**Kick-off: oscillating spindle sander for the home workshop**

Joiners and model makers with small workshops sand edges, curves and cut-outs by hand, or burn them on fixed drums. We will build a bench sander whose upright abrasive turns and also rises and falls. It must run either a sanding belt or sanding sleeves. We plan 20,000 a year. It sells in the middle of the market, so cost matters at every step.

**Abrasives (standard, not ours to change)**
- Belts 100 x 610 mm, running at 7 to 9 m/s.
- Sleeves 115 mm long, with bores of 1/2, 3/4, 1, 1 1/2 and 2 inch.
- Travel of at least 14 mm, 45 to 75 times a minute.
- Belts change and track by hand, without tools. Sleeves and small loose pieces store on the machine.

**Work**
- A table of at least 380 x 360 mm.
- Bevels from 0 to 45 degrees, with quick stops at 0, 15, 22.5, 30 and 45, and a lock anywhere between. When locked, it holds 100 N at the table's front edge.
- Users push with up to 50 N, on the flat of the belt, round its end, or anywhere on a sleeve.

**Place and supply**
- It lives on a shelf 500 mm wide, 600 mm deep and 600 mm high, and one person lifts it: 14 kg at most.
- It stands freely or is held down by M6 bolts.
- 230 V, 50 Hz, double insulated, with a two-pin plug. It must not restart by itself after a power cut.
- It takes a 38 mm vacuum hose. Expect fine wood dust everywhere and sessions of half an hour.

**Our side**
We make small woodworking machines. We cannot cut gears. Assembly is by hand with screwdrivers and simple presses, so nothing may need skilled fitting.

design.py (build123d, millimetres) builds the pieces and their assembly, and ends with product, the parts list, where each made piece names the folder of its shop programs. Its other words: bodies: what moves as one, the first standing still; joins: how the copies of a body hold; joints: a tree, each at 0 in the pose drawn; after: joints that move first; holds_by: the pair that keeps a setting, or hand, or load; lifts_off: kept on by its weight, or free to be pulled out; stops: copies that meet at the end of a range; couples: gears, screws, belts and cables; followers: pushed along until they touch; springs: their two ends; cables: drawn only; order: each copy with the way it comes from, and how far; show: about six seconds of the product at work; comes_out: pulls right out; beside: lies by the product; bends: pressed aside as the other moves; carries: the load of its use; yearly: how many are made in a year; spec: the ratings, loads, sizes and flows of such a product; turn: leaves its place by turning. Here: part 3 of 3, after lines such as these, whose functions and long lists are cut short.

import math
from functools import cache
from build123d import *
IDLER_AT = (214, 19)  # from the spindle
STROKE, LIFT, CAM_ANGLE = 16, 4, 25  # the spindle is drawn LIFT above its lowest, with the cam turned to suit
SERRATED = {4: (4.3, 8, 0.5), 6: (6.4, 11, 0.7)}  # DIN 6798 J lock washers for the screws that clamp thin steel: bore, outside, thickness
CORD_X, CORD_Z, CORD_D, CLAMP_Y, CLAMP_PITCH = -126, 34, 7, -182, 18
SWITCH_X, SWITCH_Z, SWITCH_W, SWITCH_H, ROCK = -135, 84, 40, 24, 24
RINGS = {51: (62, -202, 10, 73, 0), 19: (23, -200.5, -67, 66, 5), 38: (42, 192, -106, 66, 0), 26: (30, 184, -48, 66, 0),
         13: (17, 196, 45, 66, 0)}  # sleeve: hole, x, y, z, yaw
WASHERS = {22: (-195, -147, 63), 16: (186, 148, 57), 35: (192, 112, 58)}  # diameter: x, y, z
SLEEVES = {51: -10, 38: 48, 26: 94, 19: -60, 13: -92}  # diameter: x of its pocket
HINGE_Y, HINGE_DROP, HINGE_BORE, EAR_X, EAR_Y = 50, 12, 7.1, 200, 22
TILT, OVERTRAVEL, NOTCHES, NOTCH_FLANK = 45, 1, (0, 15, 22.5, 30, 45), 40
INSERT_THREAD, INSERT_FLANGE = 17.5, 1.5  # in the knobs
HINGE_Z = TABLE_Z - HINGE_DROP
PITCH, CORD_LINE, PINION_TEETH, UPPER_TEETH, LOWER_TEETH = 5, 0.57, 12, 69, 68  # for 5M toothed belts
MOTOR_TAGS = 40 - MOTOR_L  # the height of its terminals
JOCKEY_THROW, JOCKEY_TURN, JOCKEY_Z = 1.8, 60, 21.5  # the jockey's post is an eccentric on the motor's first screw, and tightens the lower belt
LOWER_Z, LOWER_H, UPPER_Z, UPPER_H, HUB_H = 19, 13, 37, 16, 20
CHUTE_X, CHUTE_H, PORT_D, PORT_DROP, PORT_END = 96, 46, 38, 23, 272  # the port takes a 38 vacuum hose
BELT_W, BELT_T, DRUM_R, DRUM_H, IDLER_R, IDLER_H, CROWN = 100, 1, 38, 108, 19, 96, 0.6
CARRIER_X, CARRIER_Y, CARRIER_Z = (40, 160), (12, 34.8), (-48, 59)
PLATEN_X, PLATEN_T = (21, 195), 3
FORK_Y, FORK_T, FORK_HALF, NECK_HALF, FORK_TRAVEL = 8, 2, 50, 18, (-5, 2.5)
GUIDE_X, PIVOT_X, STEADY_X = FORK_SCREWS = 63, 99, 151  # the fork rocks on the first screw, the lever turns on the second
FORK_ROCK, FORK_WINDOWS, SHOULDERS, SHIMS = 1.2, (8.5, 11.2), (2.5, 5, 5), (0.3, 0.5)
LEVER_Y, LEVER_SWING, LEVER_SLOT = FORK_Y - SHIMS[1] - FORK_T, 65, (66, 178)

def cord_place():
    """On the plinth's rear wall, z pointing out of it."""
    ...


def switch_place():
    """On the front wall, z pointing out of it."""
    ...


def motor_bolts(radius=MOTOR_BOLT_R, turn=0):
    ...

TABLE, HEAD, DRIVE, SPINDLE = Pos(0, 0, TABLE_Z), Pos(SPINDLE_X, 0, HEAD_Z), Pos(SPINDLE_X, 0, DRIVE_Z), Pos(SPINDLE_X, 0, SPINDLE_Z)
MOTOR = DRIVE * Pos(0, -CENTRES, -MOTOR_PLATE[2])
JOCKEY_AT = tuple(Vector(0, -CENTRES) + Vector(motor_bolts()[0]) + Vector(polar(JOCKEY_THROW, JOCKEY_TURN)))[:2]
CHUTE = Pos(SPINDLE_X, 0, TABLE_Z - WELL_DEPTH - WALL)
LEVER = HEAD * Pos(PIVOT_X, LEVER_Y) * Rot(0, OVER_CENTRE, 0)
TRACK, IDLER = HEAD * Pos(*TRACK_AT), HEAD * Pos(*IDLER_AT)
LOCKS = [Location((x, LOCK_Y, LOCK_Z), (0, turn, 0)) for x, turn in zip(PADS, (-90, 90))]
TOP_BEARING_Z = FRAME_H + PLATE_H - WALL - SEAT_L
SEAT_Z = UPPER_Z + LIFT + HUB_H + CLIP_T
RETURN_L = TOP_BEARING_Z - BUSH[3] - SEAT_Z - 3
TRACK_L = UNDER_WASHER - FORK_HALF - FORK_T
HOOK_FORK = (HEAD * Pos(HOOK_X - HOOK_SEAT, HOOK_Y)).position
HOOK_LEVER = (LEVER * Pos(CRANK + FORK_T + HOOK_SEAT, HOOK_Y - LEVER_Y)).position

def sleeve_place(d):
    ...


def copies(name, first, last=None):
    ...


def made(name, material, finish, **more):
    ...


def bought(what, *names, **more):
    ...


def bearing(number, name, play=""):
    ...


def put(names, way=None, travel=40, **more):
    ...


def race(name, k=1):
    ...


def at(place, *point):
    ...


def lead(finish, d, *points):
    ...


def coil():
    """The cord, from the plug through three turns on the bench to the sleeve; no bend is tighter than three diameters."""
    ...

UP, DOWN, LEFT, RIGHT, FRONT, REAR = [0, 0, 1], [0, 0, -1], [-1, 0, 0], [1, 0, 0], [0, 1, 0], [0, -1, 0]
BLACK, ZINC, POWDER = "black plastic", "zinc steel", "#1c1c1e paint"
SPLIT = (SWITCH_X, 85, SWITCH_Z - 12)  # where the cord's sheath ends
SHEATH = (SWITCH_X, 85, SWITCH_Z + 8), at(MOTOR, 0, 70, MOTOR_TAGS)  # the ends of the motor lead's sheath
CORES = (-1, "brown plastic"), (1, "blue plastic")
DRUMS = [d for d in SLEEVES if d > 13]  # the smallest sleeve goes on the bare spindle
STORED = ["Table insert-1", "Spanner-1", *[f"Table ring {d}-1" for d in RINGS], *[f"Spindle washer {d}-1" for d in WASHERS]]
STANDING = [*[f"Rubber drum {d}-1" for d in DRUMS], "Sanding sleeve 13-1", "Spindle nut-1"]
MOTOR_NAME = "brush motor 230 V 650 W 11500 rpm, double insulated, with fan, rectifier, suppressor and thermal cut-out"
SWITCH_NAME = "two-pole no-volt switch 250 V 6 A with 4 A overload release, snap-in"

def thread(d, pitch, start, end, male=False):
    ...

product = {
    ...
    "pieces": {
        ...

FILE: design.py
        **made("Lock knob", "PA6", BLACK), **made("Spindle knob", "PA6", BLACK), **made("Tracking knob", "PA6", BLACK),
        **made("Tail guide", "acetal (POM)", BLACK), **made("Dust chute", "PP", BLACK),
        **made("Drive frame", "PA6-GF30 V0", BLACK), **made("Bearing plate", "PA6-GF30", BLACK),
        **made("Motor plate", "galvanised steel DX51D", ZINC), **made("Jockey post", "free-cutting steel 11SMnPb30", "steel"), **made("Wiper", "felt", "grey felt"),
        **made("Pinion", "aluminium 6061-T6", "aluminium"), **made("Bush", "sintered bronze", "bronze"),
        **made("Lower pulley", "acetal (POM)", "white plastic"), **made("Upper pulley", "PA6-GF30", BLACK), **made("Pulley flange", "galvanised steel DX51D", ZINC),

        **made("Spindle", "steel C45", "steel"), **made("Fan washer", "steel DC01", ZINC),
        **made("Return spring", "spring steel", "steel"), **made("Tension spring", "spring steel", "steel"), **made("Tracking spring", "spring steel", "steel"),
        **made("Drum", "aluminium A380", "aluminium"), **made("Drum sleeve", "free-cutting steel 11SMnPb30", "steel"), **made("Carrier", "aluminium A380", "aluminium"),
        **made("Platen", "steel DC01", ZINC), **made("Top cover", "steel DC01", "black paint"), **made("Fork", "steel DC01", "blackened steel"),
        **made("Tension lever", "steel DC01", "blackened steel"), **made("Lever cap", "PA6-GF30", BLACK),
        **made("Idler drum", "PA6-GF30", BLACK), **made("Idler shaft", "free-cutting steel 11SMnPb30", "steel"),
        **made("Table insert", "ABS", "#33322e plastic"), **made("Spanner", "steel C45", "blackened steel"),
        **{k: v for d in RINGS for k, v in made(f"Table ring {d}", "ABS", BLACK).items()},
        **{k: v for d in WASHERS for k, v in made(f"Spindle washer {d}", "steel DC01", ZINC).items()},
        **made("Fork washer", "steel DC01", ZINC, folder="spindle_washer_22"),
        **{k: v for d in DRUMS for k, v in made(f"Rubber drum {d}", "rubber NR", "black rubber").items()},
        **{f"Sanding sleeve {d}": {"bought": f"sanding sleeve {d} x 115, 80 grit", "material": "card", "finish": "#c65f4c plastic", "grams": d / 2} for d in SLEEVES},
        **bought("abrasive belt 100 x 610, 80 grit", "Abrasive belt", material="fabric", finish="#c65f4c plastic", grams=55),
        **bought("toothed belt 400-5M-9", "Lower belt", material="rubber CR", finish="black rubber", grams=15),
        **bought("toothed belt 400-5M-12", "Upper belt", material="rubber CR", finish="black rubber", grams=20),
        **bought(MOTOR_NAME, "Motor", finish="dark grey paint", grams=2100,
                 threads=[thread(5, 0.8, (x, y, 0), (x, y, -13)) for x, y in motor_bolts()]),
        **bought(MOTOR_NAME, "Motor shaft", finish="steel", grams=80),
        **bought(SWITCH_NAME, "Switch", material="PA6", finish=BLACK, grams=45),
        **bought(SWITCH_NAME, "Switch rocker", material="PA6", finish="red plastic", grams=5),
        **bought("moulded mains plug CEE 7/17 250 V 16 A on 2 x 1 cord", "Plug", material="PVC", finish=BLACK, grams=35),
        **bought("moulded mains plug CEE 7/17 250 V 16 A on 2 x 1 cord", "Plug pin", finish="nickel", grams=3),
        **bearing("6005", "Spindle bearing"), **bearing("6201", "Jockey"), **bearing("6804", "Lower head bearing"), **bearing("6903", "Upper head bearing", " C3"),
        **bearing("6201", "Idler bearing"),
        **bought("ISO4017 M8x25", "Lock bolt"), **bought("ISO4035 M8", "Lock nut"), **bought("ISO7089 M8", "Lock washer"),
        **bought("blind flanged mould-in insert M8, hexagon 10", "Knob insert", material="brass C360", finish="brass", threads=[thread(8, 1.25, (0, 0, 0), (0, 0, INSERT_THREAD))]),
        **{name: {"bought": f"shoulder screw DIN 923 M5, shoulder {length} long", "material": "steel", "finish": ZINC, "threads": [thread(5, 0.8, (0, 0, 0), (0, 0, -7), True)]}
           for name, length in (("Hinge screw", 6), ("Fork screw", SHOULDERS[0]), ("Lever screw", SHOULDERS[1]), ("Steady screw", SHOULDERS[2]))},
        **{name: {"bought": what, "material": "steel", "finish": "steel"} for name, what in (
            ("Head shim", f"shim ring DIN 988 7 x 13 x {SHIMS[0]}"), ("Lever shim", f"shim ring DIN 988 7 x 13 x {SHIMS[1]}"), ("Idler shim", "shim ring DIN 988 12 x 18 x 1.8"),
            ("Table washer", "large washer ISO 7093 5.3 x 15 x 1.2"), ("Pinion pin", "spring pin ISO 8752 3 x 14"))},
        **{f"{name} lock washer": {"bought": f"serrated lock washer DIN 6798 J {SERRATED[d][0]}", "material": "spring steel", "finish": finish}
           for name, d, finish in (("Cover", 4, ZINC), ("Idler", 6, "blackened steel"))},
        **bought("spacer sleeve 5.3 x 10 x 4", "Quadrant spacer", material="steel", finish=ZINC),
        **bought("spring pin ISO 8752 2 x 6", "Cap pin", material="steel", finish="blackened steel"),
        **bought("ISO4762 M5x50", "Jockey screw"), **bought("ISO4032 M8", "Spindle nut"), **bought("STUD M4x25", "Cover stud", finish="black paint"), **bought("ISO10511 M4", "Cover nut"),
        **bought("ISO4026 M5x6", "Set screw"), **bought("ISO10642 M5x50", "Chute screw", finish="blackened steel"), **bought("ISO7040 M5", "Chute nut"),
        **bought("ISO7045 M5x12", "Motor screw"), **bought("ISO7045 M5x16", "Table screw", "Quadrant screw"), **bought("ISO7045 M5x25", "Drive screw"),
        **bought("ISO7045 M4x12", "Guide screw"), **bought("ISO7089 M5", "Washer"), **bought("ISO7089 M6", "Mount washer"), **bought("ISO7089 M16", "Spring seat"),
        **bought("parallel key DIN 6885 A 5 x 5 x 16", "Key", material="steel C45", finish="steel"), **bought("DIN6799 12", "Clip"),
        **bought("ISO10642 M4x12", "Platen screw"), **bought("ISO7380 M4x8", "Cover screw"), **bought("ISO7380 M6x12", "Idler screw", finish="blackened steel"),
        **bought("CLINCH M5", "Clinch nut"), **bought("ISO4017 M5x45", "Tracking stud"), **bought("rubber washer 5 x 15 x 1.5", "Rubber washer", material="rubber NBR", finish="black rubber"),
        **bought("TAPPING 4.8x16", "Plate screw"), **bought("TAPPING 5.5x19", "Bottom screw", "Mount screw"), **bought("TAPPING 3.5x9.5", "Flange screw"),
        **bought("TAPPING 3.5x9.5", "Detent screw", finish="blackened steel"), **bought("TAPPING 4.2x16", "Clamp screw"),
    },
    "bodies": {
        "frame": ["Housing-1"],
        "rocker": ["Switch rocker-1"],
        "front table": ["Front table-1", *copies("Quadrant", 2), *copies("Quadrant spacer", 4), *copies("Quadrant screw", 4)],
        "left knob": ["Lock knob-1", "Knob insert-1"],
        "right knob": ["Lock knob-2", "Knob insert-2"],
        "rotor": ["Motor shaft-1", "Pinion-1", "Pinion pin-1"],
        "jockey": ["Jockey outer-1"],
        "cam": ["Lower pulley-1", "Pulley flange-1", *copies("Flange screw", 4), "Bush-1", "Spindle bearing inner-1"],
        "top bush": ["Bush-2", "Spindle bearing inner-2"],
        "head": ["Carrier-1", "Platen-1", *copies("Platen screw", 4), "Top cover-1", *copies("Cover lock washer", 2), *copies("Cover screw", 2), "Cover stud-1", "Cover nut-1",
                 "Fork screw-1", "Lever screw-1", "Steady screw-1", "Fork washer-1", *copies("Head shim", 3), "Lever shim-1",
                 "Lower head bearing outer-1", "Upper head bearing outer-1", "Abrasive belt-1", "Upper belt-1"],
        "spindle": ["Spindle-1", "Upper pulley-1", "Pulley flange-2", *copies("Flange screw", 5, 8), "Key-1", *copies("Clip", 2), "Spring seat-1", "Fan washer-1",
                    "Drum-1", "Drum sleeve-1", "Lower head bearing inner-1", "Upper head bearing inner-1"],
        "spindle knob": ["Spindle knob-1", "Knob insert-3"],
        "lever": ["Tension lever-1", "Lever cap-1", "Cap pin-1"],
        "fork": ["Fork-1", "Clinch nut-1", "Idler shaft-1", *copies("Idler lock washer", 2), *copies("Idler screw", 2), *copies("Idler bearing inner", 2), *copies("Idler shim", 2)],
        "idler": ["Idler drum-1", *copies("Idler bearing outer", 2)],
        "tracking knob": ["Tracking knob-1", "Tracking stud-1", "Rubber washer-1", *copies("Washer", 2)],
        **{f"sleeve {d}": [f"Sanding sleeve {d}-1"] for d in DRUMS},
    },
    "joins": [
        *[[foot, "Housing-1", "press"] for foot in copies("Foot", 4)], ["Cord sleeve-1", "Housing-1", "snap"], ["Switch-1", "Housing-1", "snap"],
        ["Lock knob-1", "Knob insert-1", "overmould"], ["Lock knob-2", "Knob insert-2", "overmould"], ["Spindle knob-1", "Knob insert-3", "overmould"],
        ["Tracking knob-1", "Tracking stud-1", "overmould"],
        ["Clinch nut-1", "Fork-1", "press"], ["Cover stud-1", "Top cover-1", "press"],  # both are clinched: the sheet flows into their grooves
        ["Cap pin-1", "Lever cap-1", "press"], ["Pinion-1", "Motor shaft-1", "press"], ["Pinion pin-1", "Pinion-1", "press"],
        ["Spindle bearing outer-1", "Drive frame-1", "press"], ["Spindle bearing outer-2", "Bearing plate-1", "press"],
        ["Bush-1", "Spindle bearing inner-1", "press"], ["Bush-2", "Spindle bearing inner-2", "press"], ["Lower pulley-1", "Bush-1", "overmould"],
        ["Upper pulley-1", "Spindle-1", "press"], ["Jockey inner-1", "Jockey post-1", "press"], ["Drum-1", "Drum sleeve-1", "press"],
        ["Upper head bearing outer-1", "Carrier-1", "press"], *[[f"{end} head bearing inner-1", "Drum sleeve-1", "press"] for end in ("Lower", "Upper")],
        *[[f"Idler bearing {ring}-{k}", seat, "press"] for k in (1, 2) for ring, seat in (("outer", "Idler drum-1"), ("inner", "Idler shaft-1"))],
        *[[name, "Housing-1", "rests"] for name in STORED + STANDING],
    ],
    "joints": [
        {"name": "switch", "type": "hinge", "on": "frame", "moves": "rocker", "at": at(switch_place(), 0, 0, 0), "axis": list(Plane(switch_place()).y_dir), "range": [0, ROCK],
         "holds_by": ["Switch-1", "Switch rocker-1"]},
        *[{"name": f"{side} lock", "type": "screw", "on": "frame", "moves": f"{side} knob", "at": at(lock, 0, 0, 0), "axis": way, "pitch": 1.25, "range": [0, 3960], "comes_out": True}
          for side, lock, way in zip(("left", "right"), LOCKS, (LEFT, RIGHT))],
        {"name": "tilt", "type": "hinge", "on": "frame", "moves": "front table", "at": [0, HINGE_Y, HINGE_Z], "axis": LEFT, "range": [-OVERTRAVEL, TILT + OVERTRAVEL],
         "after": {"left lock": 180, "right lock": 180}, "holds_by": ["Lock washer-1", "Quadrant-1"]},
        {"name": "motor", "type": "hinge", "on": "frame", "moves": "rotor", "at": at(MOTOR, 0, 0, 0), "axis": UP},
        {"name": "jockey", "type": "hinge", "on": "frame", "moves": "jockey", "at": at(DRIVE, *JOCKEY_AT, JOCKEY_Z), "axis": UP},
        {"name": "cam", "type": "hinge", "on": "frame", "moves": "cam", "at": at(DRIVE, 0, 0, LOWER_Z), "axis": UP},
        {"name": "top bush", "type": "hinge", "on": "frame", "moves": "top bush", "at": at(DRIVE, 0, 0, TOP_BEARING_Z), "axis": UP},
        {"name": "stroke", "type": "slide", "on": "frame", "moves": "head", "at": at(HEAD, 0, 0, 0), "axis": UP, "range": [-LIFT, STROKE - LIFT]},
        {"name": "spindle", "type": "hinge", "on": "head", "moves": "spindle", "at": at(HEAD, 0, 0, 0), "axis": UP},
        {"name": "spindle knob", "type": "screw", "on": "spindle", "moves": "spindle knob", "at": at(HEAD, 0, 0, 0), "axis": UP, "pitch": 1.25, "range": [0, 3600], "comes_out": True},
        {"name": "lever", "type": "hinge", "on": "head", "moves": "lever", "at": at(LEVER, 0, 0, 0), "axis": REAR, "range": [0, LEVER_SWING]},
        {"name": "fork", "type": "turn-slide", "on": "head", "moves": "fork", "at": at(HEAD, GUIDE_X, FORK_Y, 0), "axis": RIGHT, "about": REAR,
         "range": {"slide": [FORK_TRAVEL[0], 0], "turn": [-FORK_ROCK, FORK_ROCK]}},
        {"name": "idler", "type": "hinge", "on": "fork", "moves": "idler", "at": at(IDLER, 0, 0, 0), "axis": UP},
        {"name": "tracking", "type": "screw", "on": "fork", "moves": "tracking knob", "at": at(TRACK, 0, 0, FORK_HALF), "axis": UP, "pitch": 0.8, "range": [-1150, 1150]},
        *[{"name": f"sleeve {d}", "type": "hinge", "on": "frame", "moves": f"sleeve {d}", "at": at(sleeve_place(d), 0, 0, 0), "axis": UP, "lifts_off": True} for d in DRUMS],
    ],
    "stops": [
        *[{"joint": "tilt", "at": end, "between": ["Quadrant-1", "Lock bolt-1"]} for end in (-OVERTRAVEL, TILT + OVERTRAVEL)],
        {"joint": "lever", "at": 0, "between": ["Tension lever-1", "Top cover-1"]}, {"joint": "lever", "at": LEVER_SWING, "between": ["Tension lever-1", "Top cover-1"]},
        {"joint": "fork.slide", "at": FORK_TRAVEL[0], "between": ["Fork-1", "Fork screw-1"]}, {"joint": "fork.slide", "at": 0, "between": ["Idler drum-1", "Abrasive belt-1"]},
    ],
    "couples": [
        {"follows": "spindle", "drive": "motor", "between": ["Upper pulley-1", "Pinion-1"], "belt": "Upper belt-1", "ratio": PINION_TEETH / UPPER_TEETH},
        {"follows": "cam", "drive": "motor", "between": ["Lower pulley-1", "Pinion-1"], "belt": "Lower belt-1", "ratio": PINION_TEETH / LOWER_TEETH},
        {"follows": "jockey", "drive": "motor", "between": ["Jockey outer-1", "Pinion-1"], "belt": "Lower belt-1", "crossed": True},
        {"follows": "idler", "drive": "spindle", "between": ["Idler drum-1", "Drum-1"], "belt": "Abrasive belt-1"},
    ],
    "followers": [
        {"joint": "stroke", "between": ["Upper pulley-1", "Lower pulley-1"], "toward": -1},
        {"joint": "fork.slide", "between": ["Fork-1", "Tension lever-1"], "toward": 1},
        {"joint": "fork.turn", "between": ["Washer-2", "Top cover-1"], "toward": -1},
    ],
    "bends": [[f"Detent spring-{k}", f"Quadrant-{k}"] for k in (1, 2)],
    "springs": [
        {"copy": "Return spring-1", "from": ["spindle", at(DRIVE, 0, 0, SEAT_Z + 3)], "to": ["top bush", at(DRIVE, 0, 0, SEAT_Z + 3 + RETURN_L)]},
        {"copy": "Tension spring-1", "from": ["fork", list(HOOK_FORK)], "to": ["lever", list(HOOK_LEVER)]},
        {"copy": "Tracking spring-1", "from": ["fork", at(TRACK, 0, 0, FORK_HALF + FORK_T)], "to": ["tracking knob", at(TRACK, 0, 0, FORK_HALF + FORK_T + TRACK_L)]},
    ],
    "cables": [
        lead("black rubber", CORD_D, *coil(), (at(cord_place(), 0, 0, 46), FRONT), (at(cord_place(), 0, 0, -8), FRONT), ((CORD_X, CLAMP_Y, CORD_Z), FRONT),
             ((CORD_X - 6, -87, CORD_Z), FRONT), (SPLIT, FRONT)),  # it passes below the motor's brushes
        *[lead(finish, 2.5, (SPLIT, FRONT), (at(switch_place(), i * 11, 6, -41), FRONT)) for i, finish in CORES],
        *[lead(finish, 2.5, (at(switch_place(), i * 11, -6, -41), REAR), (SHEATH[0], REAR)) for i, finish in CORES],
        lead("black rubber", CORD_D, (SHEATH[0], REAR), (SHEATH[1], REAR)),
        *[lead(finish, 2.5, (SHEATH[1], REAR), (at(MOTOR, i * 8, 47, MOTOR_TAGS), REAR)) for i, finish in CORES],
    ],
    "order": [
        {"group": "motor", "steps": [put(["Motor-1", "Motor shaft-1"]), put("Pinion-1", UP, 70), put("Pinion pin-1", RIGHT),
                                     put("Motor plate-1", UP, 100), put(copies("Motor screw", 3), UP, 100)]},
        {"group": "jockey", "steps": [put("Jockey post-1"), put(race("Jockey"), UP)]},
        {"group": "cam", "steps": [put("Bush-1"), put("Lower pulley-1", UP)]},
        {"group": "spindle", "steps": [put("Spindle-1"), put("Clip-1", RIGHT), put("Key-1", RIGHT), put("Upper pulley-1", UP, 260), put("Clip-2", path=[[22, 0, 0], [0, 0, 60]])]},
        {"group": "top bearing", "steps": [put("Bush-2"), put(race("Spindle bearing", 2), UP)]},
        {"group": "plate", "steps": [put("Bearing plate-1"), put("@top bearing", DOWN)]},
        {"group": "drive", "steps": [
            put("Drive frame-1"), put(race("Spindle bearing"), UP, 120), put("@motor", DOWN, 100), put(copies("Mount washer", 4), DOWN, 140), put(copies("Mount screw", 4), DOWN, 160),
            put("@jockey", UP, 120), put("Jockey screw-1", UP, 130), put("@cam", UP, 120), put("Lower belt-1", UP, 100),
            put("Pulley flange-1", UP, 100), put(copies("Flange screw", 4), UP, 100), put("@spindle", UP, 140), put("Upper belt-1", UP, 220),
            put("Pulley flange-2", UP, 220), put(copies("Flange screw", 5, 8), UP, 220), put("Spring seat-1", UP, 230), put("Return spring-1", UP, 230),
            put("@plate", UP, 200), put(copies("Plate screw", 4), DOWN), put("Wiper-1", UP, 170)]},
        {"group": "rear table", "steps": [
            put("Rear table-1"), put("Set screw-1", UP), put("Tail guide-1", UP), put(copies("Guide screw", 2), UP, 50),
            put("Dust chute-1", DOWN), put(copies("Chute screw", 2), UP, 50), put(copies("Chute nut", 2), DOWN)]},
        *[{"group": f"knob {k}", "steps": [put(f"Knob insert-{k}"), put(name, way)]} for k, name, way in ((1, "Lock knob-1", LEFT), (2, "Lock knob-2", RIGHT), (3, "Spindle knob-1", UP))],
        {"group": "tracking knob", "steps": [put("Tracking stud-1"), put("Tracking knob-1", UP)]},
        {"group": "drum", "steps": [put("Drum sleeve-1"), put("Drum-1", UP, 130), put(race("Lower head bearing"), UP, 50)]},
        {"group": "idler", "steps": [put("Idler shaft-1"), put(race("Idler bearing", 1), DOWN), put("Idler drum-1", UP, 110), put(race("Idler bearing", 2), UP),
                                     put("Idler shim-1", DOWN), put("Idler shim-2", UP)]},
        {"group": "cover", "steps": [put("Top cover-1"), put("Cover stud-1", UP)]},
        {"group": "fork", "steps": [put("Fork-1"), put("Clinch nut-1", path=[[0, 0, -5], [0, 30, 0]]), put("@idler", RIGHT),
                                    put("Idler lock washer-1", DOWN), put("Idler screw-1", DOWN), put("Idler lock washer-2", UP), put("Idler screw-2", UP)]},
        {"group": "head", "steps": [
            put("Carrier-1"), put(race("Upper head bearing"), DOWN, 150), put("@drum", DOWN, 150),
            put("@fork", REAR, 80), put("Lever shim-1", REAR, 60), put("Tension lever-1", REAR, 60), put("Fork washer-1", REAR, 60), put(copies("Head shim", 3), REAR, 60),
            put(["Fork screw-1", "Lever screw-1", "Steady screw-1"], REAR, 60), put("Tension spring-1", REAR, 60),
            put("Tracking spring-1", UP), put("Washer-1", UP), put("@cover", UP), put(copies("Cover lock washer", 2), UP), put(copies("Cover screw", 2), UP),
            put("Cover nut-1", path=[[0, 0, -8.5], [0, 30, 0]]), put("Platen-1", FRONT), put(copies("Platen screw", 4), FRONT), put("Lever cap-1", UP), put("Cap pin-1", FRONT),
            put("Washer-2", UP), put("Rubber washer-1", UP), put("@tracking knob", UP, 50), put("Abrasive belt-1", UP, 150)]},  # the lever is open for the belt
        put("Housing-1"), put(["Switch-1", "Switch rocker-1"], FRONT, 110), put("Cord sleeve-1", REAR), put(["Plug-1", *copies("Plug pin", 2)], REAR),
        put("Cord clamp-1", DOWN), put(copies("Clamp screw", 2), DOWN, 60),
        put("Lock bolt-1", path=[[35, 0, 0], [0, 0, -200]]), put("Lock bolt-2", path=[[-35, 0, 0], [0, 0, -200]]), put("Lock nut-1", LEFT), put("Lock nut-2", RIGHT),
        put("Detent spring-1", LEFT), put("Detent spring-2", RIGHT), put(copies("Detent screw", 4), UP),
        put("@rear table", UP, 100), put(copies("Table washer", 6), DOWN, 330), put(copies("Table screw", 6), DOWN, 330), put("@drive", DOWN, 470), put(copies("Drive screw", 4), DOWN, 320),
        put("Quadrant-1", LEFT, 60), put("Quadrant-2", RIGHT, 60), put("Front table-1", UP), put("Hinge screw-1", LEFT), put("Hinge screw-2", RIGHT),
        put(copies("Quadrant spacer", 4), DOWN), put(copies("Quadrant screw", 4), DOWN),
        put("Lock washer-1", LEFT), put("Lock washer-2", RIGHT), put("@knob 1", LEFT), put("@knob 2", RIGHT),
        put("Bottom cover-1", DOWN), put(copies("Bottom screw", 6), DOWN), put(copies("Foot", 4), DOWN),
        put("Fan washer-1", UP, 150), put("@head", UP, 170), put("@knob 3", UP),
        put(STORED, UP, 45), put(STANDING, UP, 45), put([f"Sanding sleeve {d}-1" for d in DRUMS], UP, 120),
    ],
    "show": [
        {"move": {"left lock": 180, "right lock": 180}, "seconds": 0.5}, {"move": {"tilt": 30}, "seconds": 1}, {"move": {"left lock": 0, "right lock": 0}, "seconds": 0.5},
        {"move": {"switch": ROCK}, "seconds": 0.3}, {"move": {"motor": 140760}, "seconds": 4, "steady": True},
    ],
    "carries": [{"on": ["Front table-1"], "newtons": 100}],
    "beside": ["Plug-1"],
    "spec": {
        "volts": 230, "watts": 650, "grams": 12800,
        "work": [{"drive": "motor", "by": "motor", "out": "spindle", "newtons": 1520, "rated": 366}],
        "loads": [{"on": "Platen-1", "newtons": 50, "way": REAR, "at": at(HEAD, 110, CARRIER_Y[1] + PLATEN_T, 0)},
                  {"on": "Idler drum-1", "newtons": 50, "way": REAR, "at": at(IDLER, 0, IDLER_R, 0)}],
        "flows": [{"of": "air", "in": at(CHUTE, 183, IDLER_AT[1], 1), "out": at(CHUTE, PORT_END - 2, IDLER_AT[1], -PORT_DROP), "bore": 28}],
    },
}
